**Kick-off: small autonomous robot that tows a utility cart**

Small warehouses and workshops push the same utility carts over the same routes all day. They want a compact mobile robot that takes over the cart they own, and that carries small goods itself when no cart is coupled. We plan 200 a year. It is a middle-priced product: cost matters, but it must survive daily use.

**Work**
- Tow a loaded cart of 90 kg on level floors at 0.8 m/s or more, or carry 20 kg on its deck.
- Turn on the spot.
- See obstacles ahead and to both sides, from 0.2 to 8 m.
- Take commands by 2.4 GHz radio.
- A person beside it must be able to stop it by hand or foot with the cart coupled. From full speed it then stops within 1.5 m.

**Limits**
- Without its cart, it parks in a bay 320 mm wide and 260 mm deep.
- Deck no higher than 170 mm, level with the lowest shelf.
- No more than 7.5 kg, with everything that we add to the cart.

**Surroundings**
- Indoors and dry, on smooth floors without ramps. Door strips and cable covers stand up to 5 mm high.

**What it must fit**
- The cart has four holes for M6 bolts in its two front legs: 376 mm apart across, 113 mm apart in height, the lower pair 243 mm above the floor.
- One person couples and uncouples it without lifting the cart. Simple hand tools are acceptable.
- Power comes from the users' 12 V three-cell tool pack (stem 72 mm long, two squeeze latches), changed without tools and charged elsewhere.
- Attachments are held by M5 screws and draw 12 V, 3 A in all.

Processes and suppliers are open.

## Design

Heights are from the floor. "Ahead" and "behind" are from the middle of the deck unless another datum is named.

**1. What the cart asks of a 5 kg robot**

A 90 kg cart on small wheels needs about 14 to 28 N on a level floor. Ramping up at 0.1 m/s² adds 9 N, so I need 37 N at the tyres. Grip is the problem, not power.

**2. Drive wheels forward, castors behind**

Two driven wheels steer by their speed difference and turn the robot on the spot. With the axle in the middle and castors at both ends, a 5 mm strip under the front castors would lift the drive wheels about 2.5 mm. So the axle stands 55 mm ahead and two 40 mm castors swivel 78 mm behind. In reverse their contact moves to 63 mm behind, still beyond the middle of the payload threads at 62 mm.

**3. Borrowing weight from the cart**

The cart's holes put the drawbar at about 243 mm, where its pull unloads the drive wheels. The bare robot puts about 36 N on them, so at a friction of 0.6 it pulls 0.6 × 36 / (1 + 0.6 × 243/148) = 11 N. A low hook at 100 mm gives 15 N. Ballast right over the axle would need some 9 kg, far beyond the mass limit. All three lose.

Instead, a spring under the cart's tongue presses on the robot: 39 mm of compression × 3.1 N/mm = 121 N. The tyres then carry 132 N and pull just under 40 N.

- **Rod:** 8 mm C45, 25 mm ahead of the middle. At its socket, 40 N × 83 mm / 50.3 mm³ = 66 MPa. An 80 N push doubles that.
- **Long nut:** seats the spring and sets its preload, which a groove shows. The tongue's eye has 1.5 mm of play over 4 mm of length, so the robot can pitch about 15°.
- **Tongue and rib:** polyethylene, which slides on steel without grease. The spring's 120 N × 0.247 m = 30 N m reaches the cart's bolts through a 4 mm aluminium brace behind the MDF board.
- **Swing:** the body's corners pass 199 mm from the rod and the board stands at 247 mm, so the robot turns freely under the tongue.

**4. Keeping it off its nose**

In a hard stop the cart pushes at 243 mm. The nose starts to dip at (49 N × 38 mm + 121 N × 30 mm) / 243 mm = 23 N. Two rollers 52 mm ahead of the axle and 10 mm above the floor catch it after 11.6°. At 2 mm they would ride up on door strips and lift the tyres. A tail pair does run at 2 mm, within the outline of the trailing castor wheels.

**5. Motors above the axle**

Two gearmotors of 96 mm end to end need 192 mm, and the wheels leave 190 mm. On the axle they would also hang below the shell. So they lie 72 mm above it, staggered by 42 mm, each driving its axle by a 5 mm pitch toothed belt.

- **Torque:** 37 N × 0.0415 m / 2 = 0.77 N m a wheel, against 1 N m rated and 3 N m peak.
- **Belt:** 3 N m on a 31.8 mm pitch diameter pulls 190 N. The gearhead's shaft takes 250 N and feels the slack side's tension twice, which leaves (250 − 190) / 2 = 30 N for that side.
- **Axle:** the pulleys stand between inner bearing and wheel, so with both bearings inboard the wheel would overhang the nearer one by about 50 mm. One 608 bearing therefore stands on each side of the wheel. Dowels line up the blocks.
- **Encoder:** it has its own light belt, so its shaft bears none of the drive's pull.

**6. A stop button beside a towed cart**

On the back, a hand would reach into a gap of about 107 mm. On the front, a person would step into the robot's path. On the deck it meets goods and tongue. On one side wall it is hardly seen from the other side. So one stands at the front corner of each side wall, 110 mm up, with its head 4 mm proud. The left one's tags end 3 mm outboard of the encoder's pulley. The two are in series, the left one by way of the controller board and its link cable, and either drops a relay that cuts the supply to both motor drivers and lays a brake resistor across them.

**7. Box, supply and cables**

A folded 2 mm aluminium tray carries everything. Six posts hold the 3 mm deck. With 98 N midway between two posts 103 mm apart front to back, its side strip sees 2.5 N m / 98 mm³ = 26 MPa; 5052-H32 yields at about 190 MPa. Most of the back is an ABS panel, since a closed aluminium box would shut in the radio.

The pack drops into a keyed well and feeds a 20 A fuse, a switch and the power board. Sensor leads pass the hatch in split grommets. The right motor's leads are tied along the left motor. No cable crosses a joint.

**Making 200 a year**

- Tray, brackets, yokes, shell, deck: 5052 sheet, laser-cut and folded where needed. No tooling, and one bend radius per piece.
- Bearing blocks: milled 6061. The tray's dowel holes are reamed in one jig.
- Posts, hubs, axles, hitch base, long nut: turned. The front posts are sawn from flat bar.
- Stop cups, well, sensor bracket: printed in PETG, shaped to need no supports. The rim is nylon powder, in one piece.
- Tongue and board: routed.
- Bought: gearmotors, encoders, wheels, castors, rollers, belts, pulleys, bearings, sensors, drivers, stop buttons, knob.

**Assembly and service**

1. Press nuts and standoffs into the tray.
2. Build each axle with its blocks, hang both belts on it and screw it under the tray.
3. Set the motor brackets, slip the belts sideways onto the flangeless upper pulleys and tension them.
4. Add castors, posts, rollers and boards, then the rear panel.
5. Lower the shell with its stop buttons; fit deck and rim.
6. Fit the centre panel with hitch base and well. The base's hollow shank limits its nut to 15 N m.
7. Fit rod, spring, sensors, pack, tongue and knob.

To uncouple, slacken the long nut's set screw, run the nut down 39 mm with a spanner, slacken the socket's set screw, lift the rod 25 mm, clear of its socket and the battery, against 25 mm × 3.1 N/mm = 78 N, and push the robot out ahead. To change a belt, slacken both belts, slip them off their upper pulleys and let the axle down.

**Check against the brief**

- Bay 320 × 260 mm: met, 291 mm over the stop buttons and 236 mm over screw heads.
- Deck height: met, 148 mm, with the rim at 152 mm.
- Mass: met, 6.5 kg with the cart's parts.
- 20 kg on deck: met with the load centred on the threads. In reverse each castor then carries about 105 N and is rated for 25 kg. A load centred more than 83 mm behind the middle tips onto the tail rollers in reverse.
- 90 kg cart: to be tested. At a friction of 0.6 the grip covers the 37 N with less than 3 N to spare, and the centre panel's flex under the hitch isn't known. At 0.5 the pull falls to about 36 N, so for a stiff cart the controller's starting ramp is set to 0.05 m/s², which asks for 28 + 4.5 = 33 N.
- 0.8 m/s: to be tested. Unloaded, 230 rpm gives 1.0 m/s.
- Turning on the spot: met without the cart. With it, the rod swings round the axle's middle at 30 mm, so the turn nudges the cart.
- Stop within 1.5 m: to be tested. The estimate is 1.3 m with the loaded cart.
- 5 mm strips: to be tested without load. At a friction of 0.6 the tyres climb 5.9 mm, and the castors need 0.88 × 13 N = 11 N of the tyres' 22 N. At 0.5 the tyres climb only 4.4 mm, so the tread must be shown to grip at 0.54 or more. **Missed from a standing start with 20 kg or with the loaded cart:** under 20 kg the castors need 0.88 × 167 N = 147 N and the tyres have 46 N. With the cart, tyres that climb a 5 mm edge keep only 132 N × tan 2.5° = 6 N for its 14 to 28 N. Crossing at speed is to be tested. To start against a strip, the castors would need a radius of about 140 mm and the tyres about 90 mm, too tall for the deck, so I ask the buyer: may a person push a robot over that has stopped there?
- Sensing 0.2 to 8 m: missed. The sensors' rating covers the range, but only along three lines 162 mm up. Lower things go unseen, and so do people off the middle line, whom the cart can run into. A scanner low on the front must watch the cart's full width and drop the drives' relay in time; its safety rating and price have to be worked out, and so do its place and mass, as the bay leaves only 24 mm in front and the mass limit 1 kg.
- Radio: range to be tested.
- Cart's holes: met in pattern, 376 × 113 mm with the lower pair 243 mm up. The M6 × 25 bolts leave about 5 mm for the leg's wall, whose thickness I ask the buyer.
- Stop by hand or foot: met from both sides. From straight ahead the buttons are hardly seen, so the manual shows them.
- Coupling by one person: to be tested. The cart isn't lifted, but the work is slow, with a hex key, a 14 mm spanner and 31 turns of the long nut, and the rod must be held up against 78 N while the robot is moved, so it needs a catch.
- Pack change: met without tools, but a coupled robot must first be turned 90° under the tongue, by hand if the pack is flat.
- M5 attachments: met, eight threads.
- 12 V, 3 A: met. With both motors at peak the total is 20.6 A, just over the main fuse's rating, so the controller ends such peaks after 2 s.
- Daily use: not shown. The rod's bending to and fro at its socket, the wear of the tongue's eye and the belts' life need an endurance run with the loaded cart.
- Cost: not costed.

Two trade-offs remain. Nothing holds the robot on a slope, which level floors allow. After a hard stop it may rest on its nose rollers until it pulls again.

Open points, not yet in the model that follows:
- Detecting people and low obstacles: holds up release.
- Starting against strips: the buyer's answer is needed before release.
- A catch for the lifted rod: to be designed before release.

design.py (build123d, millimetres) builds the pieces and their assembly, and ends with product, the parts list, where each made piece names the folder of its shop programs. Its other words: bodies: what moves as one, the first standing still; joins: how the copies of a body hold; joints: a tree, each at 0 in the pose drawn; stops: copies that meet at the end of a range; couples: gears, screws, belts and cables; rolls: how it runs on the floor; springs: their two ends; cables: drawn only; order: each copy with the way it comes from, and how far; show: about six seconds of the product at work; along: threaded on before the wire is fixed; carries: the load of its use; yearly: how many are made in a year; spec: the ratings, loads, sizes and flows of such a product; drives: what moves each axis; tools: tool points with their payload. Part 1 of 3:

FILE: design.py
"""A two-wheel indoor mobile robot with the hitch by which it tows a utility cart.

It drives toward -y, so its left side is +x. The cart is the user's own and is not drawn.
"""
import math
from functools import cache

from build123d import *


# Body
WIDTH, LENGTH, CLEARANCE = 286, 235, 32
DECK_Z, DECK_T = 148, 3
CLEAR = {2: 2.4, 3: 3.4, 4: 4.5, 5: 5.5, 6: 6.6, 8: 9}  # clearance holes
CLINCH_HOLE = {3: 4.2, 4: 5.4}  # holes for self-clinching nuts and standoffs

# Rim
RIM_W, RIM_H, RIM_R, RIM_SKIRT, RIM_OVERHANG, RIM_FIT = 8, 4, 6, 2, 1.5, 0.5
TAB_W = 14

# Shell
SHELL_W, SHELL_L = WIDTH - 2 * RIM_OVERHANG, LENGTH - 2 * RIM_OVERHANG
SHELL_T, SHELL_R, SHELL_H = 1.5, 3, 115.5
FRONT_SCREW_Z = 90
SHELL_SEAM = 100  # where the back is welded on and dressed flush
ARCH_W, ARCH_Z = 230, 137  # opening in the back for the rear panel
REAR_SCREWS = [(x, z) for x in (-125, 125) for z in (44, 132)]

# Deck and centre panel
DECK_W, DECK_L, DECK_R = 279, 228, 3
HATCH_W, HATCH_L, HATCH_Y, HATCH_GAP = 120, 138, 28, 0.5
PAYLOAD_HOLES = [(s * x, y) for s in (1, -1) for x in (84, 122) for y in (38, 86)]
RIVET_NUT_D = 7
SPARE_HOLES, SPARE_D = [(22, -91), (-22, -91)], 5
SMALL_HOLES, SMALL_D = [(65, 65), (-65, 65)], 3
RAIL_SCREWS, PANEL_SCREWS = [(65, -21), (65, 89)], [(55, 10), (55, 90)]
RAIL_X, RAIL_Y = (49, 72), (-30, 95.5)
GROMMETS, GROMMET_HOLE, GROMMET_BORE = [(33, -14), (-33, -14)], 12, 8  # the bare hole passes the plug at either end of a sensor's lead

# Tray and posts
TRAY_Z, TRAY_T, TRAY_R, TRAY_FLANGE = 56, 2, 2, 18
TRAY_TOP = TRAY_Z + TRAY_T
TRAY_X, TRAY_FRONT, TRAY_REAR = 139.5, -114, 111.5  # outer faces of the flanges
TRAY_CORNER, TRAY_RELIEF = 10, 2
FRONT_FLANGES = [(-129.5, -53), (-33, 33), (53, 129.5)]
WINDOW_X, WINDOW_L = (69, 120), 84
FLANGE_SCREWS = [(-20, 67.5), (20, 67.5)]
POST_D, POST_H, POST_THREAD = 10, DECK_Z - DECK_T - TRAY_TOP, 13
FRONT_POST_W, FRONT_POST_L = 10, 15
FRONT_POSTS, SIDE_POSTS, REAR_POSTS = [(43, -107), (-43, -107)], [(101, -2), (-101, -2)], [(65, 101), (-65, 101)]

# Running gear; x is measured outward from the middle, y and z of the drive from the axle
WHEEL_D, WHEEL_W, TRACK, AXLE_Y = 83, 22, 212, -55
AXLE_Z = WHEEL_D / 2
CORE_D, CORE_WEB, WHEEL_BORE, WHEEL_PCD = 66, 6, 24, 34  # the wheel comes off outboard, over its bearing
WHEEL_X = (TRACK - WHEEL_W) / 2
HUB_D, HUB_SPIGOT, HUB_FLANGE, HUB_FIT, HUB_SCREW = 42, 14, 8, 0.1, 18
BEARING_BORE, BEARING_D, BEARING_W = 8, 22, 7  # 608-2RS C3, pressed on its journal only
BEARING_SEAT, SEAT_DEPTH = 22.01, 7.1  # H7: the blocks slide on by hand and leave the axle 0.2 of end play
INNER_FACE, OUTER_FACE = 58, 123  # the bearings' faces toward the wheel
JOURNAL_D, JOURNAL_L, SEAT_BORE, SEAT_D = 8.006, 8, 10, 9.97  # k5 journals, sliding seats
COLLAR_D, COLLAR_W, FLAT_DEPTH, FLAT_L = 14, 1.5, 0.5, 8
AXLE_X = INNER_FACE - JOURNAL_L
AXLE_L = OUTER_FACE + JOURNAL_L - AXLE_X
BLOCK_L, BLOCK_T, BLOCK_RISE, BLOCK_BLEND, BLOCK_SHOULDER = 60, 12, TRAY_Z - AXLE_Z, 5.5, 18
BLOCK_SCREW, BLOCK_DOWEL = 24, 14
DOWEL_D, DOWEL_L, DOWEL_DEPTH, DOWEL_HOLE, DOWEL_SLIP = 3, 10, 6.3, 7, 3.05  # pressed into the blocks, and sliding in the tray's reamed holes
BLOCK_X = (INNER_FACE - BLOCK_T / 2, OUTER_FACE + BLOCK_T / 2)
LEAD_IN = 0.5

# Only the axle's pulleys have flanges, so both belts slip sideways onto their upper pulleys without slack.
# Drive belt: HTD 250-5M-9 on two pulleys of 20 teeth. It pulls the gearhead's shaft with 63 N, and 190 N at the motor's peak
TEETH, PULLEY_D, PULLEY_GROOVE, PULLEY_FLANGE, PULLEY_FACE, PULLEY_HUB_D = 20, 30.7, 3.2, 36, 11, 20
BELT_W, BELT_T, MOTOR_AT = 9, 1.7, (21, 72)
# Encoder belt: 170-2GT-6 on two pulleys of 30 teeth, so that the encoder's shaft bears none of the drive's pull
FINE_TEETH, FINE_D, FINE_GROOVE, FINE_FLANGE, FINE_FACE, FINE_HUB_D = 30, 18.6, 1.1, 24, 7, 16
FINE_BELT_W, FINE_BELT_T, ENCODER_REACH, ENCODER_WAY = 6, 0.7, 55, 113
ENCODER_AT = (ENCODER_REACH * math.cos(math.radians(ENCODER_WAY)), ENCODER_REACH * math.sin(math.radians(ENCODER_WAY)))
PULLEY_HUB, FLANGE_T = 7, 1
FINE_X = WHEEL_X - COLLAR_W - FLANGE_T - FINE_FACE / 2  # the middles of the two belts
BELT_X = FINE_X - (FINE_FACE + PULLEY_FACE) / 2 - 2 * FLANGE_T
HUB_OFF, FINE_HUB_OFF = ((face + PULLEY_HUB) / 2 + FLANGE_T for face in (PULLEY_FACE, FINE_FACE))  # from a belt's middle to its hub's
FLATS = (BELT_X - HUB_OFF, FINE_X, WHEEL_X + HUB_SCREW)  # under the set screws

# Gearmotor, encoder and their bracket
MOTOR_D, GEARHEAD_L, MOTOR_L, MOTOR_PILOT, MOTOR_PCD, MOTOR_SHAFT = 36, 35, 57, 22, 28, 8  # 36 planetary head on a 555 motor
MOTOR_TAG, MOTOR_TAIL = 11, 4
ENCODER_D, ENCODER_L, ENCODER_PILOT, ENCODER_PCD, ENCODER_SHAFT = 38, 34.5, 20, 30, 6  # 38 servo flange
MOUNT_X, MOUNT_T, MOUNT_R, MOUNT_L, MOUNT_TOE, MOUNT_LOBE = 66, 3, 4, 80, 32, 22
MOUNT_SCREW, MOUNT_SLOT, MOUNT_RELIEF, MOUNT_FIT = (40, 32), 4.2, 8.5, 0.3
MOUNT_TRAVEL, ENCODER_TRAVEL = 8, 4  # the bracket's slide sets the drive belt's centres from 74 to 76.2; then the encoder slides for its own belt
FACE_SCREW_HOLE = 3.2
LEAD_D, LEAD_WAY, TIES, TIE_W, TIE_T = 2.8, 40, (-8, 20), 2.5, 1  # the right motor's leads are tied along the left motor

# Castors, as far back as they can swivel: in reverse they still stand behind the middle of the payload threads
CASTOR_X, CASTOR_Y, CASTOR_D, CASTOR_W, CASTOR_TRAIL = 102, 78, 40, 16, 15
CASTOR_PLATE, CASTOR_HOLES, CASTOR_SHEET, CASTOR_RACE = (50, 40), (38, 28), 2, 28

# Anti-tip rollers under nose and tail. The nose pair clears any sill that the tyres can climb, and stands at the front of the footprint,
# where it catches a hard stop. The tail pair runs low, within the outline of the trailing castor wheels
NOSE_Y, NOSE_GAP, TAIL_Y, TAIL_GAP = AXLE_Y - 52, 10, 98, 2
ROLLER_D, ROLLER_W, ROLLER_HUB_D, ROLLER_HUB_W, ROLLER_BORE = 20, 8, 8.5, 10, 5
NOSE_DROP, TAIL_DROP = (TRAY_Z - gap - ROLLER_D / 2 for gap in (NOSE_GAP, TAIL_GAP))
YOKE_W, YOKE_LOBE, YOKE_KNEE = 60, 8, 20
NOSE_WEB, NOSE_SCREWS = (-4, 52), (22, 44)  # the ends of each yoke's web and its screws, from its rollers toward the middle
TAIL_WEB, TAIL_SCREWS = (-YOKE_LOBE, 30), (0, 22)
ROLLER_X = YOKE_W / 2 - MOUNT_T - ROLLER_HUB_W / 2

HITCH_LOAD, HITCH_PULL, HITCH_PUSH = 120, 40, 80  # the push is twice the steady one, for the jolt as the nose lands
ROD_Y, ROD_D, ROD_TOP, ROD_L = -25, 8, 460, 320
ROD_THREAD = 250  # ends inside the long nut, which can run down until the spring is slack; the foot, where that pull bends the rod to 66 MPa and that push to 130, is plain
WASHER_BORE, WASHER_D, WASHER_T = 13, 30, 2  # above and below the centre panel, and on the spring
BOSS_D, BOSS_FLATS, BOSS_SCREW = 16, 14, 4  # of the base and of the long nut, each with a set screw toward the cart
BASE_Z, BASE_D, BASE_FLANGE, BASE_H = DECK_Z + WASHER_T, 19, 2, 10
BASE_SHANK, BASE_PITCH, BASE_SHANK_L, BASE_THREAD, BASE_HOLE = 12, 1.25, 15, 10, 12.2
BASE_BORE, BASE_FLOOR, BASE_SCREW = 8.1, ROD_TOP - ROD_L - BASE_Z, (BASE_FLANGE + BASE_H) / 2
KNOB_Z, KNOB_H, KNOB_HUB, KNOB_REACH, KNOB_LOBE = 415, 25, 18, 15, 10
KNOB_POCKET, KNOB_FLOOR = 12.92, 6  # takes an ISO 7040 M8 nut
TONGUE_Z, TONGUE_W, TONGUE_T, TONGUE_L, TONGUE_EDGE = 233, 76, 12, 247, 2
TONGUE_HOLE, POCKET_D, POCKET_DEPTH = 12.5, 31, 8  # the short eye over the spring's pocket lets the robot pitch 15 degrees
SPRING_WIRE, SPRING_D, SPRING_COILS, SPRING_FREE, SPRING_L = 2.2, 28, 4.5, 65, 26  # 3.1 N/mm
SPRING_Z, SPRING_TRAVEL = TONGUE_Z + POCKET_DEPTH - WASHER_T - SPRING_L, 6  # its seat, and its way to the long nut's shoulder
TONGUE_LIFT = 36  # the deepest hollow in which the spring still presses
SLEEVE_D, SLEEVE_H, SLEEVE_THREAD, SLEEVE_BORE = 11, 52, 12, 8.2  # heights on the long nut count from the spring's seat
SLEEVE_FLANGE_D, SLEEVE_FLANGE, SLEEVE_SPIGOT_D, SLEEVE_SPIGOT, SLEEVE_FOOT = 29, 2, 23, 2, 8
SLEEVE_SHOULDER, SLEEVE_SCREW = SPRING_L - SPRING_TRAVEL, -(SLEEVE_FLANGE + SLEEVE_FOOT) / 2
MARK_Z, MARK_W, MARK_D = TONGUE_Z + TONGUE_T - SPRING_Z, 0.8, 10.4  # the long nut is screwed up until this groove shows above the tongue
RIB_H, RIB_L = 75, 210
BOARD_W, BOARD_H, BOARD_T, BOARD_Z = 460, 204, 6, 283
BOARD_Y = ROD_Y + TONGUE_L
BRACE_W, BRACE_T, BRACE_Z = 400, 4, (-58, 90)  # takes the spring's 30 N m to the bolts: 1.4 degrees of twist, 3 MPa left in the MDF
CART_BOLTS = [(x, z) for x in (-188, 188) for z in (-40, 73)]  # from the board's middle
RIB_SCREWS, TONGUE_END_SCREWS, RIB_END_SCREWS = (62, 132, 202), (-24, 24), (22, 58)
PILOT_D, PILOT_DEPTH = 3.2, 30  # for 4.2 thread-forming screws

# Range sensors and their bracket
SENSOR_W, SENSOR_H, SENSOR_T, SENSOR_EARS, SENSOR_EAR_T = 25, 21, 13, 30, 2.5  # the ears of a TF-Luna
SENSOR_Z, SENSOR_PLUG, LENS_D, LENS_PITCH = 14.5, (9, 3, 5), 8, 11
BRACKET_Y, BRACKET_W, BRACKET_L, BRACKET_T, BRACKET_H = -59, 88, 36, 3, 24
FOOT_SCREW, FOOT_W = 66, 18
NOSE_W, NOSE_H, NOSE_L, NOSE_WALL = 39, 20, 45, 34  # reach of the nose and of its wall from the bracket's middle

# Battery and its well
WELL_Y, WELL_FLANGE, WELL_FLANGE_T, WELL_FLANGE_R = 55, (66, 52), 4, 5
WELL_SCREWS = [(28, 21), (-28, 21)]
WELL_TUBE, WELL_R, WELL_DEPTH, WELL_FIT, WELL_MOUTH = (52, 44), 8, 73, 0.4, 2  # the fit is on each side
PACK_FOOT_D, PACK_FOOT_H = 46, 10
CELLS, CELL_R, PACK_STEM = [(0, 8.1), (9.35, -8.1), (-9.35, -8.1)], 10.2, 72  # stem of a three-cell 18650 tool pack
LATCH_X, LATCH_T, LATCH_W, LATCH_BARB = 21.3, 1.6, 9, 0.9
LATCH_CATCH, LATCH_RAMP, LATCH_ROOT, LATCH_END = 7, 4, 26, 30  # depths under the pack's foot
PAD_W, PAD_ROOM, LATCH_SQUEEZE = 14, 3, 3.5  # 2.5 mm on each pad bends its arm 3.5 degrees and draws the barb 0.4 clear of its window
FLOOR_T, FLOOR_SCREWS, FLOOR_PILOT = 4, [(x, y) for x in (-20.5, 20.5) for y in (-16.5, 16.5)], 2.3
CONTACTS, CONTACT_SLEEVE = [(-6, -13), (6, -13)], 6  # a brass sleeve takes each screw's clamp off the plastic
CONTACT_T, CONTACT_W, CONTACT_R, CONTACT_TAIL, CONTACT_RISE, CONTACT_TIP = 0.5, 7, 1.5, 4.5, 15, 3
CONTACT_H = WELL_DEPTH + WELL_FLANGE_T - PACK_STEM
FLOOR_Z, PACK_Z = DECK_Z - WELL_DEPTH, DECK_Z + WELL_FLANGE_T

# Rear panel, plastic so that the radio gets out
REAR_W, REAR_T, REAR_Z = 268, 3, (34, 144)
SWITCH_AT, SWITCH_CUT = (-38, 120), (26, 13)
FUSE_AT, FUSE_CUT, FUSE_EARS = (12, 120), (24.5, 10.5), 34  # takes an ATO blade fuse
IMU_AT, IMU_HOLES, IMU_GAP = (95, 124), 20, 5
USB_WINDOW, OUTLET_WINDOW = (13, 9), (36, 8)  # the first passes a micro-B plug
LIMITER_BORE, LIMITER_D, LIMITER_HEAD, LIMITER_HEAD_T = 4.3, 7, 10, 0.8  # headed sleeves carry the clamp of the panel's two screws to the tray
ANTENNA_AT, ANTENNA_SIZE = (20, 98), (40, 8, 0.8)  # inside, near the middle of the arch, 20 clear of posts and tray

# Stop buttons: at the front corners of both side walls, away from the cart and clear of tongue and payload.
# Each stands in a yellow cup, and its head is proud of the wall by its stroke, for a flat hand or a shoe
STOP_AT, STOP_D, STOP_HEAD, STOP_H, STOP_PROUD, STOP_BACK, STOP_TAG = (-75, 110), 19, 40, 20, 4, 24, 5
CUP_W, CUP_R, CUP_FLOOR, CUP_BASE, CUP_MOUTH, CUP_SPIGOT, CUP_FIT = 64, 6, 3, 46, 56, 60, 0.6
CUP_DEPTH = STOP_H - STOP_PROUD - SHELL_T  # from the wall's inner face to the button's seat
CUP_BORE, CUP_HOLES, CUP_PILOT_DEPTH = STOP_D + 0.4, (52, 52), 13
STOP_LEAD_D, STOP_TIE_Z = 1.6, 124  # each button's leads are tied to the deck post behind it, clear of wheel and belts

# Boards; each socket is placed from its board's front right corner
STANDOFF_H, PCB_T, PCB_NOTCH = 20, 1.6, 14
PCB_Z = TRAY_Z + STANDOFF_H
CONTROLLER_AT, CONTROLLER_SIZE = (34, 12), (100, 99)
CONTROLLER_HOLES = [(u, v) for u in (5, 95) for v in (5, 89)]
I2C_PORTS = [(15.5 + 11.5 * k, v) for v in (15, 6) for k in range(7)]
ENCODER_PORTS, PWM_PORTS = [(9 + 12 * k, 41) for k in range(3)], [(9 + 12 * k, 50) for k in range(3)]
LINK_PORT, LEFT_STOP_PORT, USB_PORT = (10, 60), (66, 30), 16
RADIO_AT, RADIO_SOCKET = (65, 82.35), (5.7, 6.5)  # the ESP32 module, and its U.FL socket from the module's middle
POWER_AT, POWER_SIZE = (-134, 56), (100, 55)
POWER_HOLES = [(5, 5), (5, 45), (95, 5), (95, 24)]  # the last lies clear of the switch above
SUPPLY_PORT, SUPPLY_PITCH = (82, 16), 7.2  # XT60
DRIVER_PORTS, DRIVER_PITCH = [(17, 7), (32, 7)], 5  # XT30
POWER_LINK_PORT, STOP_PORT = (88, 33), (85, 45)
OUTLETS = [26 + 9 * k for k in range(4)]
DRIVERS, DRIVER_SIZE, DRIVER_HOLES, DRIVER_PLUG = [(-110, 26), (-58, 26)], (44, 40), (36, 32), 16

ABOVE, BELOW, AHEAD, BEHIND, LEFT, RIGHT = (0, 0, 1), (0, 0, -1), (0, -1, 0), (0, 1, 0), (1, 0, 0), (-1, 0, 0)
UP = (Align.CENTER, Align.CENTER, Align.MIN)
DOWN = (Align.CENTER, Align.CENTER, Align.MAX)


def both(points):
    """The points and their mirror images across the middle."""
    return [(s * x, y) for s in (1, -1) for x, y in points]


def grid(size, centre=(0, 0)):
    return [(centre[0] + i * size[0] / 2, centre[1] + j * size[1] / 2) for i in (-1, 1) for j in (-1, 1)]


def ring(diameter, count, start, centre=(0, 0)):
    angles = [math.radians(start + 360 * k / count) for k in range(count)]
    return [(centre[0] + diameter / 2 * math.cos(a), centre[1] + diameter / 2 * math.sin(a)) for a in angles]


def shifted(points, by):
    return [(x + by[0], y + by[1]) for x, y in points]


def circles(points, diameter, mode=Mode.SUBTRACT):
    """Holes in the sketch that is being drawn."""
    with Locations(*points):
        Circle(diameter / 2, mode=mode)


def turned(*profile):
    """The half section of a round piece, from (diameter, z) corners."""
    with BuildSketch(Plane.XZ) as section:
        with BuildLine():
            Polyline(*[(d / 2, z) for d, z in profile], close=True)
        make_face()
    return section.sketch


STANDOFFS = shifted(CONTROLLER_HOLES, CONTROLLER_AT) + shifted(POWER_HOLES, POWER_AT) + [p for at in DRIVERS for p in grid(DRIVER_HOLES, at)]
CASTOR_SCREWS = both(grid(CASTOR_HOLES, (CASTOR_X, CASTOR_Y)))
BLOCK_SCREWS = both([(x, AXLE_Y + s * BLOCK_SCREW) for x in BLOCK_X for s in (1, -1)])
BLOCK_DOWELS = both([(x, AXLE_Y + s * BLOCK_DOWEL) for x in BLOCK_X for s in (1, -1)])
ROLLER_SCREWS = [(0, end + way * y) for end, way, screws in ((NOSE_Y, 1, NOSE_SCREWS), (TAIL_Y, -1, TAIL_SCREWS)) for y in screws]
MOUNT_SCREWS = both([(MOUNT_SCREW[0], AXLE_Y + s * MOUNT_SCREW[1]) for s in (1, -1)])
POSTS = FRONT_POSTS + SIDE_POSTS + REAR_POSTS
FOOT_SCREWS = both([(FOOT_SCREW, BRACKET_Y)])
MOTOR_SCREWS, ENCODER_SCREWS = ring(MOTOR_PCD, 4, 45, MOTOR_AT), ring(ENCODER_PCD, 3, ENCODER_WAY, ENCODER_AT)


# Chassis


def tray_floor():
    """The tray's flat floor, out to where the bends begin, with its laser-cut holes."""
    bend = TRAY_R + TRAY_T
    with BuildSketch() as floor:
        with Locations((0, (TRAY_FRONT + TRAY_REAR) / 2)):
            Rectangle(2 * (TRAY_X - bend), TRAY_REAR - TRAY_FRONT - 2 * bend)
        with Locations(*[(x, TRAY_FRONT) for x, _ in FRONT_POSTS]):  # seats of the front posts
            Rectangle(FRONT_FLANGES[2][0] - FRONT_FLANGES[1][1] - 2 * TRAY_RELIEF, 2 * bend, align=(Align.CENTER, Align.MIN))
        with Locations(*both([(sum(WINDOW_X) / 2, AXLE_Y)])):  # wheel and belts pass here
            RectangleRounded(WINDOW_X[1] - WINDOW_X[0], WINDOW_L, 4, mode=Mode.SUBTRACT)
        with Locations(*MOUNT_SCREWS):
            SlotCenterToCenter(MOUNT_TRAVEL, MOUNT_SLOT, rotation=90, mode=Mode.SUBTRACT)
        circles(POSTS, CLEAR[4])
    return floor.sketch


def flange_section(face, outward):
    """A flange of the tray and its bend, seen along the bend; face is its outer side."""
    bend = TRAY_R + TRAY_T
    side = (Align.MIN if outward > 0 else Align.MAX, Align.MAX)
    with BuildSketch() as section:
        with Locations((face - outward * bend, bend)):
            Circle(bend)
            Circle(TRAY_R, mode=Mode.SUBTRACT)
            Rectangle(bend, bend, align=side, mode=Mode.INTERSECT)
        with Locations((face - outward * TRAY_T, TRAY_FLANGE)):
            Rectangle(TRAY_T, TRAY_FLANGE - bend, align=side)
    return section.sketch


def make_tray():
    """Folded floor that carries the drives, castors, posts and boards"""
    reach = TRAY_X - TRAY_CORNER
    with BuildPart() as tray:
        extrude(tray_floor(), TRAY_T)
        for side in (1, -1):
            extrude(Plane.XZ.offset(TRAY_CORNER - TRAY_REAR) * flange_section(side * TRAY_X, side), TRAY_REAR - TRAY_FRONT - 2 * TRAY_CORNER, dir=(0, -1, 0))
        extrude(Plane.YZ.offset(-reach) * flange_section(TRAY_REAR, 1), 2 * reach, dir=(1, 0, 0))
        for start, end in FRONT_FLANGES:
            extrude(Plane.YZ.offset(start) * flange_section(TRAY_FRONT, -1), end - start, dir=(1, 0, 0))
        with BuildSketch():
            circles(CASTOR_SCREWS + BLOCK_SCREWS + ROLLER_SCREWS, CLINCH_HOLE[4], Mode.ADD)
            circles(STANDOFFS, CLINCH_HOLE[3], Mode.ADD)
            circles(BLOCK_DOWELS, DOWEL_SLIP, Mode.ADD)
        extrude(amount=TRAY_T, mode=Mode.SUBTRACT)
        with BuildSketch(Plane.XZ.offset(-TRAY_REAR)):
            circles(shifted(FLANGE_SCREWS, (0, -TRAY_Z)), CLINCH_HOLE[4], Mode.ADD)
        extrude(amount=TRAY_T, mode=Mode.SUBTRACT)
    return tray.part


def make_deck_post():
    """Round post between tray and deck, M4 at both ends"""
    with BuildPart() as post:
        Cylinder(POST_D / 2, POST_H, align=UP)
        chamfer(post.edges().filter_by(GeomType.CIRCLE), LEAD_IN)
        Cylinder(2, POST_THREAD, align=UP, mode=Mode.SUBTRACT)
        with Locations((0, 0, POST_H)):
            Cylinder(2, POST_THREAD, align=DOWN, mode=Mode.SUBTRACT)
    return post.part


def make_front_post():
    """Flat post behind the front wall, which is screwed to it"""
    with BuildPart() as post:
        Box(FRONT_POST_W, FRONT_POST_L, POST_H, align=UP)
        Cylinder(2, POST_THREAD, align=UP, mode=Mode.SUBTRACT)
        with Locations((0, 0, POST_H)):
            Cylinder(2, POST_THREAD, align=DOWN, mode=Mode.SUBTRACT)
        with Locations((0, 0, FRONT_SCREW_Z - TRAY_TOP)):
            Cylinder(2, FRONT_POST_L, rotation=(90, 0, 0), mode=Mode.SUBTRACT)
    return post.part


# Covers


def shell_wall(part):
    """The wall's section ahead of the seam (Align.MAX) or behind it (Align.MIN)."""
    with BuildSketch() as wall:
        RectangleRounded(SHELL_W, SHELL_L, SHELL_R + SHELL_T)
        RectangleRounded(SHELL_W - 2 * SHELL_T, SHELL_L - 2 * SHELL_T, SHELL_R, mode=Mode.SUBTRACT)
        with Locations((0, SHELL_SEAM)):
            Rectangle(WIDTH, LENGTH, align=(Align.CENTER, part), mode=Mode.INTERSECT)
    return wall.sketch


def stop_opening():
    """The holes for the stop cup's spigot and screws, about the button's axis"""
    with BuildSketch() as opening:
        Circle((CUP_SPIGOT + CUP_FIT) / 2)
        circles(grid(CUP_HOLES), CLEAR[3], Mode.ADD)
    return opening.sketch


def make_shell():
    """Front and both sides, folded from one strip."""
    with BuildPart() as shell:
        extrude(shell_wall(Align.MAX), SHELL_H, dir=ABOVE)
        with BuildSketch(Plane.XZ.offset(SHELL_L / 2)):
            circles([(x, FRONT_SCREW_Z - CLEARANCE) for x, _ in FRONT_POSTS], CLEAR[4], Mode.ADD)
        extrude(amount=-SHELL_T, mode=Mode.SUBTRACT)
        for x in (-SHELL_W / 2, SHELL_W / 2 - SHELL_T):
            extrude(Plane.YZ.offset(x) * Pos(STOP_AT[0], STOP_AT[1] - CLEARANCE) * stop_opening(), SHELL_T, dir=LEFT, mode=Mode.SUBTRACT)
    return shell.part


def make_stop_cup():
    """Yellow seat of a stop button, screwed behind a side wall with its spigot flush outside"""
    with BuildPart() as cup:
        with BuildSketch():
            RectangleRounded(CUP_W, CUP_W, CUP_R)
        extrude(amount=-CUP_DEPTH - CUP_FLOOR)
        Cylinder(CUP_SPIGOT / 2, SHELL_T, align=UP)
        chamfer(cup.edges().sort_by(Axis.Z)[-1], LEAD_IN)
        revolve(turned((0, -CUP_DEPTH), (CUP_BASE, -CUP_DEPTH), (CUP_MOUTH, SHELL_T), (0, SHELL_T)), Axis.Z, mode=Mode.SUBTRACT)
        Hole(CUP_BORE / 2)
        with Locations(*grid(CUP_HOLES)):
            Hole(FLOOR_PILOT / 2, CUP_PILOT_DEPTH)
    return cup.part


def back_openings():
    """The arch and the screw holes in the shell's back, from its lower edge."""
    with BuildSketch() as openings:
        RectangleRounded(ARCH_W, 2 * (ARCH_Z - CLEARANCE), 5)
        circles(shifted(REAR_SCREWS, (0, -CLEARANCE)), CLEAR[4], Mode.ADD)
    return openings.sketch


def make_shell_back():
    """Closes the shell with its two rear corners; its arch slides down over the rear panel"""
    with BuildPart() as back:
        extrude(shell_wall(Align.MIN), SHELL_H, dir=ABOVE)
        extrude(Plane.XZ.offset(-SHELL_L / 2) * back_openings(), SHELL_T, dir=AHEAD, mode=Mode.SUBTRACT)
    return back.part


def make_rear_panel():
    """Carries switch, fuse, antenna and inertial unit, with windows for USB and outlets"""
    sockets = PCB_Z + PCB_T
    with BuildPart() as panel:
        with BuildSketch():
            with Locations((0, sum(REAR_Z) / 2)):
                RectangleRounded(REAR_W, REAR_Z[1] - REAR_Z[0], 3)
            circles(REAR_SCREWS, CLEAR[4])
            circles(FLANGE_SCREWS, LIMITER_D + 0.2)
            circles(ring(FUSE_EARS, 2, 0, FUSE_AT) + ring(IMU_HOLES, 2, 0, IMU_AT), CLEAR[3])
            with Locations(SWITCH_AT):
                Rectangle(*SWITCH_CUT, mode=Mode.SUBTRACT)
            with Locations(FUSE_AT):
                Rectangle(*FUSE_CUT, mode=Mode.SUBTRACT)
            with Locations((CONTROLLER_AT[0] + USB_PORT, sockets + 1.4)):
                RectangleRounded(*USB_WINDOW, 2, mode=Mode.SUBTRACT)
            with Locations((POWER_AT[0] + sum(OUTLETS) / len(OUTLETS), sockets + 2.4)):
                RectangleRounded(*OUTLET_WINDOW, 1, mode=Mode.SUBTRACT)
        extrude(amount=REAR_T)
    return panel.part


def make_deck():
    """Load deck with eight M5 payload threads and the opening for the centre panel."""
    with BuildPart() as deck:
        with BuildSketch():
            RectangleRounded(DECK_W, DECK_L, DECK_R)
            with Locations((0, HATCH_Y)):
                RectangleRounded(HATCH_W, HATCH_L, 3, mode=Mode.SUBTRACT)
            circles(POSTS + both(RAIL_SCREWS), CLEAR[4])
            circles(PAYLOAD_HOLES, RIVET_NUT_D)
            circles(FOOT_SCREWS, CLINCH_HOLE[4])
            circles(SPARE_HOLES, SPARE_D)
            circles(SMALL_HOLES, SMALL_D)
        extrude(amount=DECK_T)
    return deck.part


def make_deck_rail():
    """Ledge under the deck on which the centre panel lies"""
    with BuildPart() as rail:
        with BuildSketch():
            with Locations((sum(RAIL_X) / 2, sum(RAIL_Y) / 2)):
                RectangleRounded(RAIL_X[1] - RAIL_X[0], RAIL_Y[1] - RAIL_Y[0], 2)
            circles(RAIL_SCREWS, CLINCH_HOLE[4])
            circles(PANEL_SCREWS, CLINCH_HOLE[3])
        extrude(amount=DECK_T / 2, both=True)
    return rail.part


def make_centre_panel():
    """Flush hatch that carries the hitch rod and the battery well."""
    with BuildPart() as panel:
        with BuildSketch():
            with Locations((0, HATCH_Y)):
                RectangleRounded(HATCH_W - 2 * HATCH_GAP, HATCH_L - 2 * HATCH_GAP, 3 - HATCH_GAP)
            with Locations((0, WELL_Y)):
                RectangleRounded(WELL_TUBE[0] + 2 * WELL_FIT, WELL_TUBE[1] + 2 * WELL_FIT, WELL_R + WELL_FIT, mode=Mode.SUBTRACT)
            circles(both(PANEL_SCREWS) + shifted(WELL_SCREWS, (0, WELL_Y)), CLEAR[3])
            circles(GROMMETS, GROMMET_HOLE)
            circles([(0, ROD_Y)], BASE_HOLE)
        extrude(amount=DECK_T)
    return panel.part


def make_rim():
    """Red edge that caps the shell and the deck, held by two tabs."""
    inner = WIDTH / 2 - RIM_W
    with BuildPart() as rim:
        with BuildSketch():
            RectangleRounded(WIDTH, LENGTH, RIM_R)
            RectangleRounded(2 * inner, LENGTH - 2 * RIM_W, 3, mode=Mode.SUBTRACT)
            for x, y in SIDE_POSTS:
                with Locations(((x + math.copysign(inner, x)) / 2, y)):
                    SlotCenterToCenter(inner - abs(x), TAB_W)
            circles(SIDE_POSTS, CLEAR[4])
        extrude(amount=RIM_H)
        roots = [e for e in rim.edges().filter_by(Axis.Z) if abs(abs(e.center().X) - inner) < 0.01 and abs(e.center().Y) < TAB_W]
        fillet(roots, 3)
        chamfer(rim.faces().sort_by(Axis.Z)[-1].outer_wire().edges(), 0.8)
        with BuildSketch():  # skirt over the shell's edge
            RectangleRounded(WIDTH, LENGTH, RIM_R)
            RectangleRounded(SHELL_W + 2 * RIM_FIT, SHELL_L + 2 * RIM_FIT, SHELL_R + SHELL_T + RIM_FIT, mode=Mode.SUBTRACT)
        extrude(amount=-RIM_SKIRT)
        with Locations(*FRONT_POSTS):  # room for the deck's front screws
            Cylinder(4.5, 2.6, align=UP, mode=Mode.SUBTRACT)
    return rim.part


# Running gear


def make_axle():
    """Wheel axle: two ground journals, a collar between pulleys and hub, and three flats"""
    c, end, collar = LEAD_IN, AXLE_L - JOURNAL_L, WHEEL_X - AXLE_X
    with BuildPart() as axle:
        revolve(turned((0, 0), (JOURNAL_D - 2 * c, 0), (JOURNAL_D, c), (JOURNAL_D, JOURNAL_L), (SEAT_D, JOURNAL_L),
                       (SEAT_D, collar - COLLAR_W), (COLLAR_D, collar - COLLAR_W), (COLLAR_D, collar), (SEAT_D, collar),
                       (SEAT_D, end), (JOURNAL_D, end), (JOURNAL_D, AXLE_L - c), (JOURNAL_D - 2 * c, AXLE_L), (0, AXLE_L)), Axis.Z)
        with Locations(*[(0, SEAT_BORE / 2, x - AXLE_X) for x in FLATS]):
            Box(SEAT_BORE, 2 * FLAT_DEPTH, FLAT_L, mode=Mode.SUBTRACT)
    return axle.part


def make_wheel_hub():
    """Centres the wheel on its spigot and drives it by four screws from outboard"""
    c, spigot, top = LEAD_IN, WHEEL_BORE - HUB_FIT, HUB_FLANGE + HUB_SPIGOT
    with BuildPart() as hub:
        revolve(turned((SEAT_BORE + 2 * c, 0), (HUB_D - 2 * c, 0), (HUB_D, c), (HUB_D, HUB_FLANGE), (spigot, HUB_FLANGE),
                       (spigot, top - c), (spigot - 2 * c, top), (SEAT_BORE, top), (SEAT_BORE, c)), Axis.Z)
        with PolarLocations(WHEEL_PCD / 2, 4, 45):
            Cylinder(2, HUB_FLANGE, align=UP, mode=Mode.SUBTRACT)
        with Locations((0, 0, HUB_SCREW)):  # two M5 set screws
            for way in ((-90, 0, 0), (0, 90, 0)):
                Cylinder(2.5, spigot, rotation=way, align=UP, mode=Mode.SUBTRACT)
    return hub.part


def make_bearing_block():
    """Holds a 608 bearing; it hangs under the tray on two screws from below, and two dowels set it in line with the others"""
    with BuildPart() as block:
        with BuildSketch() as outline:
            with BuildLine():
                Polyline((-BLOCK_RISE, 0), (-BLOCK_L / 2, 0), (-BLOCK_L / 2, BLOCK_RISE), (BLOCK_L / 2, BLOCK_RISE), (BLOCK_L / 2, 0), (BLOCK_RISE, 0))
                CenterArc((0, 0), BLOCK_RISE, 180, 180)
            make_face()
            fillet([v for v in outline.vertices() if abs(v.X) < BLOCK_SCREW], BLOCK_BLEND)
        extrude(amount=-BLOCK_T)
        revolve(turned((0, 0), (BEARING_SEAT + 2 * LEAD_IN, 0), (BEARING_SEAT, -LEAD_IN), (BEARING_SEAT, -SEAT_DEPTH),
                       (BLOCK_SHOULDER, -SEAT_DEPTH), (BLOCK_SHOULDER, -BLOCK_T), (0, -BLOCK_T)), Axis.Z, mode=Mode.SUBTRACT)
        with Locations(Plane((0, BLOCK_RISE, -BLOCK_T / 2), (1, 0, 0), (0, 1, 0))):
            with GridLocations(2 * BLOCK_SCREW, 0, 2, 1):
                Hole(CLEAR[4] / 2, BLOCK_RISE)
            with GridLocations(2 * BLOCK_DOWEL, 0, 2, 1):
                Hole(DOWEL_D / 2, DOWEL_HOLE)
    return block.part


def mount_upright():
    """The motor bracket's upright above its bend, in the drive's y and z."""
    foot = TRAY_TOP + MOUNT_T + MOUNT_R - AXLE_Z
    (my, mz), (_, ez), half = MOTOR_AT, ENCODER_AT, MOUNT_L / 2
    with BuildSketch() as upright:
        with BuildLine():
            Polyline((-half, foot), (half, foot), (half, mz + MOUNT_LOBE), (my - MOUNT_LOBE / 2, mz + MOUNT_LOBE), (-half, ez + MOUNT_LOBE), close=True)
        make_face()
        fillet([v for v in upright.vertices() if v.Y > ez], MOUNT_LOBE - 6)
        circles([MOTOR_AT], MOTOR_PILOT + MOUNT_FIT)
        with Locations(Pos(*ENCODER_AT) * Rot(0, 0, ENCODER_WAY)):  # the encoder slides away from the axle
            SlotCenterToCenter(ENCODER_TRAVEL, ENCODER_PILOT + MOUNT_FIT, mode=Mode.SUBTRACT)
            SlotCenterPoint((ENCODER_PCD / 4, 0), ((ENCODER_PCD + ENCODER_TRAVEL) / 2, 0), FACE_SCREW_HOLE, mode=Mode.SUBTRACT)
        with Locations(*ENCODER_SCREWS[1:]):
            SlotCenterToCenter(ENCODER_TRAVEL, FACE_SCREW_HOLE, rotation=ENCODER_WAY, mode=Mode.SUBTRACT)
    return upright.sketch


def mount_foot():
    """The motor bracket's foot up to its bend, with the slots that clear the inner block's nuts and dowels."""
    with BuildSketch() as foot:
        with Locations((MOUNT_TOE, 0)):
            Rectangle(MOUNT_X - MOUNT_R - MOUNT_TOE, MOUNT_L, align=(Align.MIN, Align.CENTER))
        fillet(foot.vertices().group_by(Axis.X)[0], 3)
        with Locations(*ring(BLOCK_SCREW + BLOCK_DOWEL, 2, 90, (BLOCK_X[0], 0))):
            SlotCenterToCenter(MOUNT_TRAVEL + BLOCK_SCREW - BLOCK_DOWEL, MOUNT_RELIEF, rotation=90, mode=Mode.SUBTRACT)
        circles(ring(2 * MOUNT_SCREW[1], 2, 90, (MOUNT_SCREW[0], 0)), CLINCH_HOLE[4])
    return foot.sketch


def make_motor_bracket():
    """Holds gearmotor and encoder above the axle; two screws from below clamp it in the tray's slots"""
    base, bend = TRAY_TOP - AXLE_Z, MOUNT_R + MOUNT_T
    with BuildPart() as bracket:
        extrude(Plane.XY.offset(base) * mount_foot(), MOUNT_T, dir=(0, 0, 1))
        with BuildSketch(Plane.XZ):
            with Locations((MOUNT_X - MOUNT_R, base + bend)):
                Circle(bend)
                Circle(MOUNT_R, mode=Mode.SUBTRACT)
                Rectangle(bend, bend, align=(Align.MIN, Align.MAX), mode=Mode.INTERSECT)
        extrude(amount=MOUNT_L / 2, both=True)
        extrude(Plane.YZ.offset(MOUNT_X) * mount_upright(), MOUNT_T, dir=(1, 0, 0))
        with BuildSketch(Plane.YZ.offset(MOUNT_X)):
            circles(MOTOR_SCREWS, FACE_SCREW_HOLE, Mode.ADD)
        extrude(amount=MOUNT_T, mode=Mode.SUBTRACT)
    return bracket.part


def make_wheel_core():
    with BuildPart() as core:
        web, rim = (WHEEL_W - CORE_WEB) / 2, CORE_D - 8
        revolve(turned((WHEEL_BORE, web), (rim - 2, web), (rim, 0), (CORE_D, 0), (CORE_D, WHEEL_W), (rim, WHEEL_W),
                       (rim - 2, web + CORE_WEB), (WHEEL_BORE, web + CORE_WEB)), Axis.Z)
        with PolarLocations(WHEEL_PCD / 2, 4, 45):
            Hole(CLEAR[4] / 2)
        with PolarLocations(23, 4):
            Hole(3.5)
    return core.part


def make_tyre():
    with BuildPart() as tyre:
        Cylinder(WHEEL_D / 2, WHEEL_W, align=UP)
        fillet(tyre.edges().filter_by(GeomType.CIRCLE), 5)
        Hole(CORE_D / 2)
    return tyre.part


def toothed(teeth, diameter, groove, face, flange=None):
    """A timing pulley's teeth about the belt's middle: between two flanges, or running on to both faces."""
    with BuildPart() as wheel:
        with BuildSketch():
            Circle(diameter / 2)
            with PolarLocations(diameter / 2 - groove / 6, teeth):
                Circle(groove / 2, mode=Mode.SUBTRACT)
        extrude(amount=face / 2 + FLANGE_T, both=True)
        if flange:
            with Locations((0, 0, (face + FLANGE_T) / 2), (0, 0, -(face + FLANGE_T) / 2)):
                Cylinder(flange / 2, FLANGE_T)
    return wheel.part


def drive_pulley(bore, flange=None):
    """HTD 5M pulley with two M4 set screws in its hub."""
    with BuildPart() as wheel:
        add(toothed(TEETH, PULLEY_D, PULLEY_GROOVE, PULLEY_FACE, flange))
        with Locations((0, 0, -HUB_OFF)):
            Cylinder(PULLEY_HUB_D / 2, PULLEY_HUB)
            for way in ((-90, 0, 0), (0, 90, 0)):
                Cylinder(2, PULLEY_HUB_D / 2, rotation=way, align=UP, mode=Mode.SUBTRACT)
        Hole(bore / 2)
    return wheel.part


def make_axle_pulley():
    return drive_pulley(SEAT_BORE, PULLEY_FLANGE)


def make_motor_pulley():
    return drive_pulley(MOTOR_SHAFT)


def make_take_off_pulley():
    """2GT pulley on the axle, with an M3 set screw through its teeth."""
    with BuildPart() as wheel:
        add(toothed(FINE_TEETH, FINE_D, FINE_GROOVE, FINE_FACE, FINE_FLANGE))
        Cylinder(1.5, FINE_D / 2, rotation=(-90, 0, 0), align=UP, mode=Mode.SUBTRACT)
        Hole(SEAT_BORE / 2)
    return wheel.part


def make_encoder_pulley():
    with BuildPart() as wheel:
        add(toothed(FINE_TEETH, FINE_D, FINE_GROOVE, FINE_FACE))
        with Locations((0, 0, -FINE_HUB_OFF)):
            Cylinder(FINE_HUB_D / 2, PULLEY_HUB)
            Cylinder(1.5, FINE_HUB_D / 2, rotation=(-90, 0, 0), align=UP, mode=Mode.SUBTRACT)
        Hole(ENCODER_SHAFT / 2)
    return wheel.part


def belt(to, diameter, thickness, width):
    """A belt's back round the axle's pulley and another; its teeth are left off"""
    with BuildPart() as loop:
        with BuildSketch():
            SlotCenterPoint((to[0] / 2, to[1] / 2), to, diameter + 2 * thickness)
            SlotCenterPoint((to[0] / 2, to[1] / 2), to, diameter, mode=Mode.SUBTRACT)
        extrude(amount=width / 2, both=True)
    return loop.part


def make_drive_belt():
    return belt(MOTOR_AT, PULLEY_D, BELT_T, BELT_W)


def make_encoder_belt():
    return belt(ENCODER_AT, FINE_D, FINE_BELT_T, FINE_BELT_W)

def tie_round(can, lead_d, crown):
    """A cable tie, drawn tight round a can of this radius and the two leads that lie on it."""
    apex, touch = can + 2 * lead_d, can * can / (can + 2 * lead_d)
    with BuildSketch() as bundle:
        Circle(can)
        Polygon((touch, -math.sqrt(can ** 2 - touch ** 2)), (apex, 0), (touch, math.sqrt(can ** 2 - touch ** 2)), align=None)
        fillet(bundle.vertices().sort_by(Axis.X)[-1], crown)
    with BuildPart() as tie:
        with BuildSketch():
            offset(bundle.sketch, TIE_T)
            with Locations((0, -can - 2)):  # its head
                Rectangle(4.5, 3.5)
            add(bundle.sketch, mode=Mode.SUBTRACT)
        extrude(amount=TIE_W / 2, both=True)
    return tie.part


def make_cable_tie():
    return tie_round(MOTOR_D / 2 - 0.1, LEAD_D, 2 * LEAD_D)


def make_post_tie():
    return tie_round(POST_D / 2, STOP_LEAD_D, STOP_LEAD_D)


def make_gearhead():
    with BuildPart() as head:
        Cylinder(MOTOR_D / 2, GEARHEAD_L, align=DOWN)
        chamfer(head.edges().filter_by(GeomType.CIRCLE), LEAD_IN)
        Cylinder(MOTOR_PILOT / 2, 2, align=UP)
        Hole(MOTOR_SHAFT / 2 + 0.03, 14)
        with PolarLocations(MOTOR_PCD / 2, 4, 45):
            Hole(1.5, 7)
    return head.part


def make_motor():
    with BuildPart() as motor:
        Cylinder(MOTOR_D / 2 - 0.1, MOTOR_L, align=DOWN)
        fillet(motor.edges().sort_by(Axis.Z)[0], 1.5)
        with Locations((0, 0, -MOTOR_L)):
            Cylinder(6.5, MOTOR_TAIL, align=DOWN)
            with GridLocations(2 * MOTOR_TAG, 0, 2, 1):  # solder tags
                Box(0.8, 4, MOTOR_TAIL, align=DOWN)
        with Locations((0, 0, 10 - MOTOR_L)), PolarLocations(MOTOR_D / 2, 2, 90):  # cooling slots
            Box(5, 11, 5, mode=Mode.SUBTRACT)
    return motor.part


def flatted_shaft(diameter, inside, length):
    with BuildPart() as shaft:
        with Locations((0, 0, -inside)):
            Cylinder(diameter / 2, inside + length, align=UP)
        chamfer(shaft.edges().sort_by(Axis.Z)[-1], LEAD_IN)
        with Locations((0, diameter / 2, 6)):
            Box(diameter, 2 * FLAT_DEPTH, length, align=UP, mode=Mode.SUBTRACT)
    return shaft.part


def make_motor_shaft():
    return flatted_shaft(MOTOR_SHAFT, 13.9, 24)


def make_encoder():
    with BuildPart() as encoder:
        Cylinder(ENCODER_D / 2, ENCODER_L, align=DOWN)
        fillet(encoder.edges().sort_by(Axis.Z)[0], 1.5)
        Cylinder(ENCODER_PILOT / 2, 5, align=UP)
        with Locations((0, 0, 6 - ENCODER_L)):  # cable gland
            Cylinder(3.5, ENCODER_D / 2 + 4, rotation=(0, 90, 0), align=UP)
        Hole(ENCODER_SHAFT / 2 + 0.03, 12)
        with PolarLocations(ENCODER_PCD / 2, 3, ENCODER_WAY):
            Hole(1.5, 7)
    return encoder.part


def make_encoder_shaft():
    return flatted_shaft(ENCODER_SHAFT, 11.9, 20)


def make_castor_plate():
    with BuildPart() as plate:
        with BuildSketch():
            RectangleRounded(*CASTOR_PLATE, 5)
            circles(grid(CASTOR_HOLES), CLEAR[4])
        extrude(amount=-CASTOR_SHEET)
        revolve(turned((0, 0), (CASTOR_RACE, 0), (CASTOR_RACE, -6), (8, -6), (8, -11.2), (16, -11.2), (16, -13), (0, -13)), Axis.Z)  # race and kingpin
    return plate.part


def make_castor_fork():
    drop, gap = TRAY_Z - CASTOR_D / 2, CASTOR_W + 2
    with BuildPart() as fork:
        with Locations((0, 0, -6.1)):
            Cylinder(CASTOR_RACE / 2, 5, align=DOWN)
        Hole(4.04, 12)
        with BuildSketch(Plane.YZ.offset(gap / 2), Plane.YZ.offset(-gap / 2 - CASTOR_SHEET)) as leg:
            Polygon((-8, -10), (CASTOR_TRAIL - 5, -drop - 6), (CASTOR_TRAIL + 9, -drop - 6), (CASTOR_TRAIL + 3, -drop + 14), (8, -10), align=None)
            fillet(leg.vertices().group_by(Axis.Y)[0], 4)
        extrude(amount=CASTOR_SHEET)
        with Locations((0, CASTOR_TRAIL, -drop)):  # riveted axle
            Cylinder(3, gap + 2 * CASTOR_SHEET + 2, rotation=(0, 90, 0))
    return fork.part


def make_castor_wheel():
    with BuildPart() as wheel:
        Cylinder(CASTOR_D / 2, CASTOR_W)
        fillet(wheel.edges().filter_by(GeomType.CIRCLE), 3)
        with Locations((0, 0, CASTOR_W / 2), (0, 0, -CASTOR_W / 2)):
            Cylinder(CASTOR_D / 2 - 6, 8, mode=Mode.SUBTRACT)
        Cylinder(6, CASTOR_W + 1.6)
        Hole(3.05)
    return wheel.part


def yoke_web(ends, screws):
    """A yoke's web between its bends."""
    with BuildSketch() as web:
        with Locations((0, ends[0])):
            Rectangle(YOKE_W - 2 * (MOUNT_R + MOUNT_T), ends[1] - ends[0], align=(Align.CENTER, Align.MIN))
        circles([(0, y) for y in screws], CLEAR[4])
    return web.sketch


def yoke_leg(ends, drop):
    """A yoke's leg below its bend, in y from the roller and z from the tray."""
    top, (start, heel), toe = -MOUNT_R - MOUNT_T, ends, -drop - YOKE_LOBE
    with BuildSketch() as leg:
        Polygon((start, top), (-YOKE_LOBE, toe), (YOKE_LOBE, toe), (heel, -YOKE_KNEE), (heel, top), align=None)
        fillet([v for v in leg.vertices() if v.Y < top], YOKE_LOBE - 1)
        circles([(0, -drop)], CLEAR[ROLLER_BORE])
    return leg.sketch


def folded_yoke(ends, screws, drop):
    """Folded channel under the tray, with an anti-tip roller inside each leg."""
    bend = MOUNT_R + MOUNT_T
    with BuildPart() as yoke:
        extrude(yoke_web(ends, screws), MOUNT_T, dir=BELOW)
        with BuildSketch(Plane.XZ.offset(-ends[0])):
            with Locations((YOKE_W / 2 - bend, -bend)):
                Circle(bend)
                Circle(MOUNT_R, mode=Mode.SUBTRACT)
                Rectangle(bend, bend, align=Align.MIN, mode=Mode.INTERSECT)
            mirror(about=Plane.YZ)
        extrude(amount=ends[0] - ends[1])
        for x in (-YOKE_W / 2, YOKE_W / 2 - MOUNT_T):
            extrude(Plane.YZ.offset(x) * yoke_leg(ends, drop), MOUNT_T, dir=LEFT)
    return yoke.part


def make_nose_yoke():
    """Its short legs lean forward, and hold the nose rollers under the shell's front edge"""
    return folded_yoke(NOSE_WEB, NOSE_SCREWS, NOSE_DROP)


def make_roller_yoke():
    """Holds the tail rollers between the castors"""
    return folded_yoke(TAIL_WEB, TAIL_SCREWS, TAIL_DROP)


def make_roller():
    with BuildPart() as roller:
        Cylinder(ROLLER_D / 2, ROLLER_W)
        fillet(roller.edges().filter_by(GeomType.CIRCLE), 2)
        Hole(ROLLER_HUB_D / 2 + 0.05)
    return roller.part


def make_roller_hub():
    with BuildPart() as hub:
        Cylinder(ROLLER_HUB_D / 2, ROLLER_HUB_W)
        Hole(ROLLER_BORE / 2 + 0.05)
    return hub.part


# Hitch


def make_hitch_base():
    """Socket for the rod's plain foot, nutted through the centre panel; with its set screw slack, the rod lifts out."""
    c = LEAD_IN
    with BuildPart() as base:
        revolve(turned((0, -BASE_SHANK_L), (BASE_SHANK - 4 * c, -BASE_SHANK_L), (BASE_SHANK, 2 * c - BASE_SHANK_L), (BASE_SHANK, 0), (BASE_D, 0), (BASE_D, BASE_FLANGE),
                       (BOSS_D, BASE_FLANGE), (BOSS_D, BASE_H - c), (BOSS_D - 2 * c, BASE_H), (BASE_BORE + 2 * c, BASE_H), (BASE_BORE, BASE_H - c),
                       (BASE_BORE, BASE_FLOOR), (0, BASE_FLOOR)), Axis.Z)
        with Locations((0, 0, BASE_FLANGE)), GridLocations(BOSS_FLATS + BOSS_D, 0, 2, 1):  # spanner flats
            Box(BOSS_D, BOSS_D, BASE_H, align=UP, mode=Mode.SUBTRACT)
        with Locations((0, 0, BASE_SCREW)):
            Cylinder(BOSS_SCREW / 2, BOSS_D, rotation=(-90, 0, 0), align=UP, mode=Mode.SUBTRACT)
    return base.part


def make_hitch_rod():
    """Bright steel bar, threaded M8 from the long nut up."""
    with BuildPart() as rod:
        Cylinder(ROD_D / 2, ROD_L, align=DOWN)
        chamfer(rod.edges().filter_by(GeomType.CIRCLE), LEAD_IN)
    return rod.part


def make_long_nut():
    """Seat of the hitch spring, and the sleeve on which the tongue swings and slides; its thread is at the top, clear of where the set screw marks the rod."""
    thread = SLEEVE_H - SLEEVE_THREAD
    with BuildPart() as nut:
        revolve(turned((SLEEVE_BORE + 2 * LEAD_IN, -SLEEVE_FOOT), (BOSS_D, -SLEEVE_FOOT), (BOSS_D, -SLEEVE_FLANGE), (SLEEVE_FLANGE_D, -SLEEVE_FLANGE), (SLEEVE_FLANGE_D, 0),
                       (SLEEVE_SPIGOT_D, 0), (SLEEVE_SPIGOT_D, SLEEVE_SPIGOT - LEAD_IN), (SLEEVE_SPIGOT_D - 2 * LEAD_IN, SLEEVE_SPIGOT), (BOSS_D, SLEEVE_SPIGOT),
                       (BOSS_D, SLEEVE_SHOULDER), (SLEEVE_D, SLEEVE_SHOULDER), (SLEEVE_D, SLEEVE_H - 1), (SLEEVE_D - 2, SLEEVE_H),
                       (ROD_D, SLEEVE_H), (ROD_D, thread), (SLEEVE_BORE, thread), (SLEEVE_BORE, LEAD_IN - SLEEVE_FOOT)), Axis.Z)
        revolve(turned((MARK_D, MARK_Z), (BOSS_D, MARK_Z), (BOSS_D, MARK_Z + MARK_W), (MARK_D, MARK_Z + MARK_W)), Axis.Z, mode=Mode.SUBTRACT)
        with Locations((0, 0, -SLEEVE_FLANGE)), GridLocations(BOSS_FLATS + BOSS_D, 0, 2, 1):  # spanner flats
            Box(BOSS_D, BOSS_D, SLEEVE_FOOT, align=DOWN, mode=Mode.SUBTRACT)
        with Locations((0, 0, SLEEVE_SCREW)):
            Cylinder(BOSS_SCREW / 2, BOSS_D, rotation=(-90, 0, 0), align=UP, mode=Mode.SUBTRACT)
    return nut.part


def make_hitch_spring():
    """Coil spring between the long nut and the tongue, at its fitted length"""
    with BuildPart() as spring:
        Cylinder(SPRING_D / 2, SPRING_L, align=UP)
        Hole(SPRING_D / 2 - SPRING_WIRE)
    return spring.part


def make_knob():
    """Three-lobed knob that keeps the tongue on the rod; the lock nut in its hub holds it at any height."""
    with BuildPart() as knob:
        with BuildSketch():
            Circle(KNOB_HUB / 2 + 1)
            with PolarLocations(KNOB_REACH / 2, 3, -90):
                SlotCenterToCenter(KNOB_REACH, KNOB_LOBE)
        extrude(amount=KNOB_H)
        span = 2 * KNOB_REACH + KNOB_LOBE + 1
        revolve(turned((CLEAR[ROD_D], 0), (KNOB_HUB, 0), (KNOB_HUB + 1, 10), (span, 15), (span, KNOB_H - 1.5), (span - 4, KNOB_H), (CLEAR[ROD_D], KNOB_H)), Axis.Z, mode=Mode.INTERSECT)
        with BuildSketch(Plane.XY.offset(KNOB_FLOOR)):
            RegularPolygon(KNOB_POCKET / 2, 6, major_radius=False)
        extrude(amount=KNOB_H, mode=Mode.SUBTRACT)
    return knob.part


def make_tongue():
    """Draw bar on the cart, with its eye at the origin."""
    with BuildPart() as tongue:
        with BuildSketch():
            Rectangle(TONGUE_W, TONGUE_L, align=(Align.CENTER, Align.MIN))
            Circle(TONGUE_W / 2)
        extrude(amount=TONGUE_T)
        fillet([e for e in tongue.edges().group_by(Axis.Z)[-1] if e.center().Y < TONGUE_L - 1], TONGUE_EDGE)
        Hole(TONGUE_HOLE / 2)
        Cylinder(POCKET_D / 2, POCKET_DEPTH, align=UP, mode=Mode.SUBTRACT)
        with Locations(*[(0, y) for y in RIB_SCREWS]):
            Hole(CLEAR[4] / 2)
        with Locations(*[(x, TONGUE_L, TONGUE_T / 2) for x in TONGUE_END_SCREWS]):
            Cylinder(PILOT_D / 2, PILOT_DEPTH, rotation=(90, 0, 0), align=UP, mode=Mode.SUBTRACT)
    return tongue.part


def make_rib():
    """Stands on the tongue and braces it against the board."""
    with BuildPart() as rib:
        Box(TONGUE_T, RIB_L, RIB_H, align=(Align.CENTER, Align.MAX, Align.MIN))
        with Locations(*[(0, y - TONGUE_L) for y in RIB_SCREWS]):
            Cylinder(PILOT_D / 2, PILOT_DEPTH, align=UP, mode=Mode.SUBTRACT)
        with Locations(*[(0, 0, z) for z in RIB_END_SCREWS]):
            Cylinder(PILOT_D / 2, PILOT_DEPTH, rotation=(90, 0, 0), align=UP, mode=Mode.SUBTRACT)
    return rib.part


BOARD_SCREWS = [(x, TONGUE_Z + TONGUE_T / 2 - BOARD_Z) for x in TONGUE_END_SCREWS] + [(0, TONGUE_Z + TONGUE_T + z - BOARD_Z) for z in RIB_END_SCREWS]


def make_cart_board():
    """Bolts across the two front legs of the cart."""
    with BuildPart() as board:
        with BuildSketch():
            Rectangle(BOARD_W, BOARD_H)
            circles(CART_BOLTS, CLEAR[6])
            circles(BOARD_SCREWS, CLEAR[4])
        extrude(amount=-BOARD_T)
    return board.part


def make_board_brace():
    """Plate behind the board, under the heads of the tongue's screws and on the cart's four bolts"""
    with BuildPart() as brace:
        with BuildSketch():
            with Locations((0, sum(BRACE_Z) / 2)):
                RectangleRounded(BRACE_W, BRACE_Z[1] - BRACE_Z[0], 6)
            circles(CART_BOLTS, CLEAR[6])
            circles(BOARD_SCREWS, CLEAR[4])
        extrude(amount=BRACE_T)
    return brace.part


# Range sensors


def make_sensor_bracket():
    """Holds one sensor looking ahead and one to each side."""
    with BuildPart() as bracket:
        with BuildSketch():
            Rectangle(BRACKET_W, BRACKET_L)
            SlotCenterToCenter(2 * FOOT_SCREW, FOOT_W)
            RectangleRounded(NOSE_W, NOSE_L, 2, align=(Align.CENTER, Align.MAX))
            circles(both([(FOOT_SCREW, 0)]), CLEAR[4])
        extrude(amount=BRACKET_T)
        sides = [(Plane.YZ.offset(x), BRACKET_L, BRACKET_H) for x in (BRACKET_W / 2, BRACKET_T - BRACKET_W / 2)]
        for wall, width, height in [*sides, (Plane.XZ.offset(NOSE_WALL), NOSE_W, NOSE_H)]:
            with BuildSketch(wall) as face:
                Rectangle(width, height, align=(Align.CENTER, Align.MIN))
                fillet(face.vertices().group_by(Axis.Y)[-1], 2)
                circles(ring(SENSOR_EARS, 2, 0, (0, SENSOR_Z)), CLEAR[2])
            extrude(amount=-BRACKET_T)
    return bracket.part


def make_range_sensor():
    with BuildPart() as sensor:
        with BuildSketch():
            RectangleRounded(SENSOR_W, SENSOR_H, 5)
        extrude(amount=SENSOR_T)
        fillet(sensor.edges().group_by(Axis.Z)[-1], 1.5)
        with BuildSketch():
            SlotCenterToCenter(SENSOR_EARS, 5.5)
            circles(ring(SENSOR_EARS, 2, 0), CLEAR[2])
        extrude(amount=SENSOR_EAR_T)
        with Locations((0, 0, SENSOR_T)), GridLocations(LENS_PITCH, 0, 2, 1):
            Hole(LENS_D / 2, 2)
        with Locations((0, SENSOR_H / 2, SENSOR_PLUG[1])):  # socket
            Box(SENSOR_PLUG[0], 6, SENSOR_PLUG[1], mode=Mode.SUBTRACT)
    return sensor.part


def make_sensor_lens():
    with BuildPart() as lens:
        Cylinder(LENS_D / 2, 1.6, align=UP)
        fillet(lens.edges().sort_by(Axis.Z)[-1], 1.2)
    return lens.part


def make_sensor_plug():
    with BuildPart() as plug:
        Box(SENSOR_PLUG[0] + 0.04, SENSOR_PLUG[2] + 3, SENSOR_PLUG[1], align=(Align.CENTER, Align.MIN, Align.CENTER))
    return plug.part


def make_grommet():
    """Slit, so that it goes round leads that are already in the hole."""
    with BuildPart() as grommet:
        bore, lip = GROMMET_BORE, GROMMET_HOLE + 2
        revolve(turned((bore, -DECK_T - 1.2), (lip - 1.6, -DECK_T - 1.2), (lip, -DECK_T), (GROMMET_HOLE, -DECK_T), (GROMMET_HOLE, 0), (lip, 0), (lip - 1, 1.2), (bore, 1.2)), Axis.Z)
        Box(0.2, lip, 4 * DECK_T, align=(Align.CENTER, Align.MIN, Align.CENTER), mode=Mode.SUBTRACT)
    return grommet.part


# Battery


def pack_stem(play):
    with BuildSketch() as stem:
        Polygon(*reversed(CELLS), align=None)
        offset(amount=CELL_R + play)
    return stem.sketch
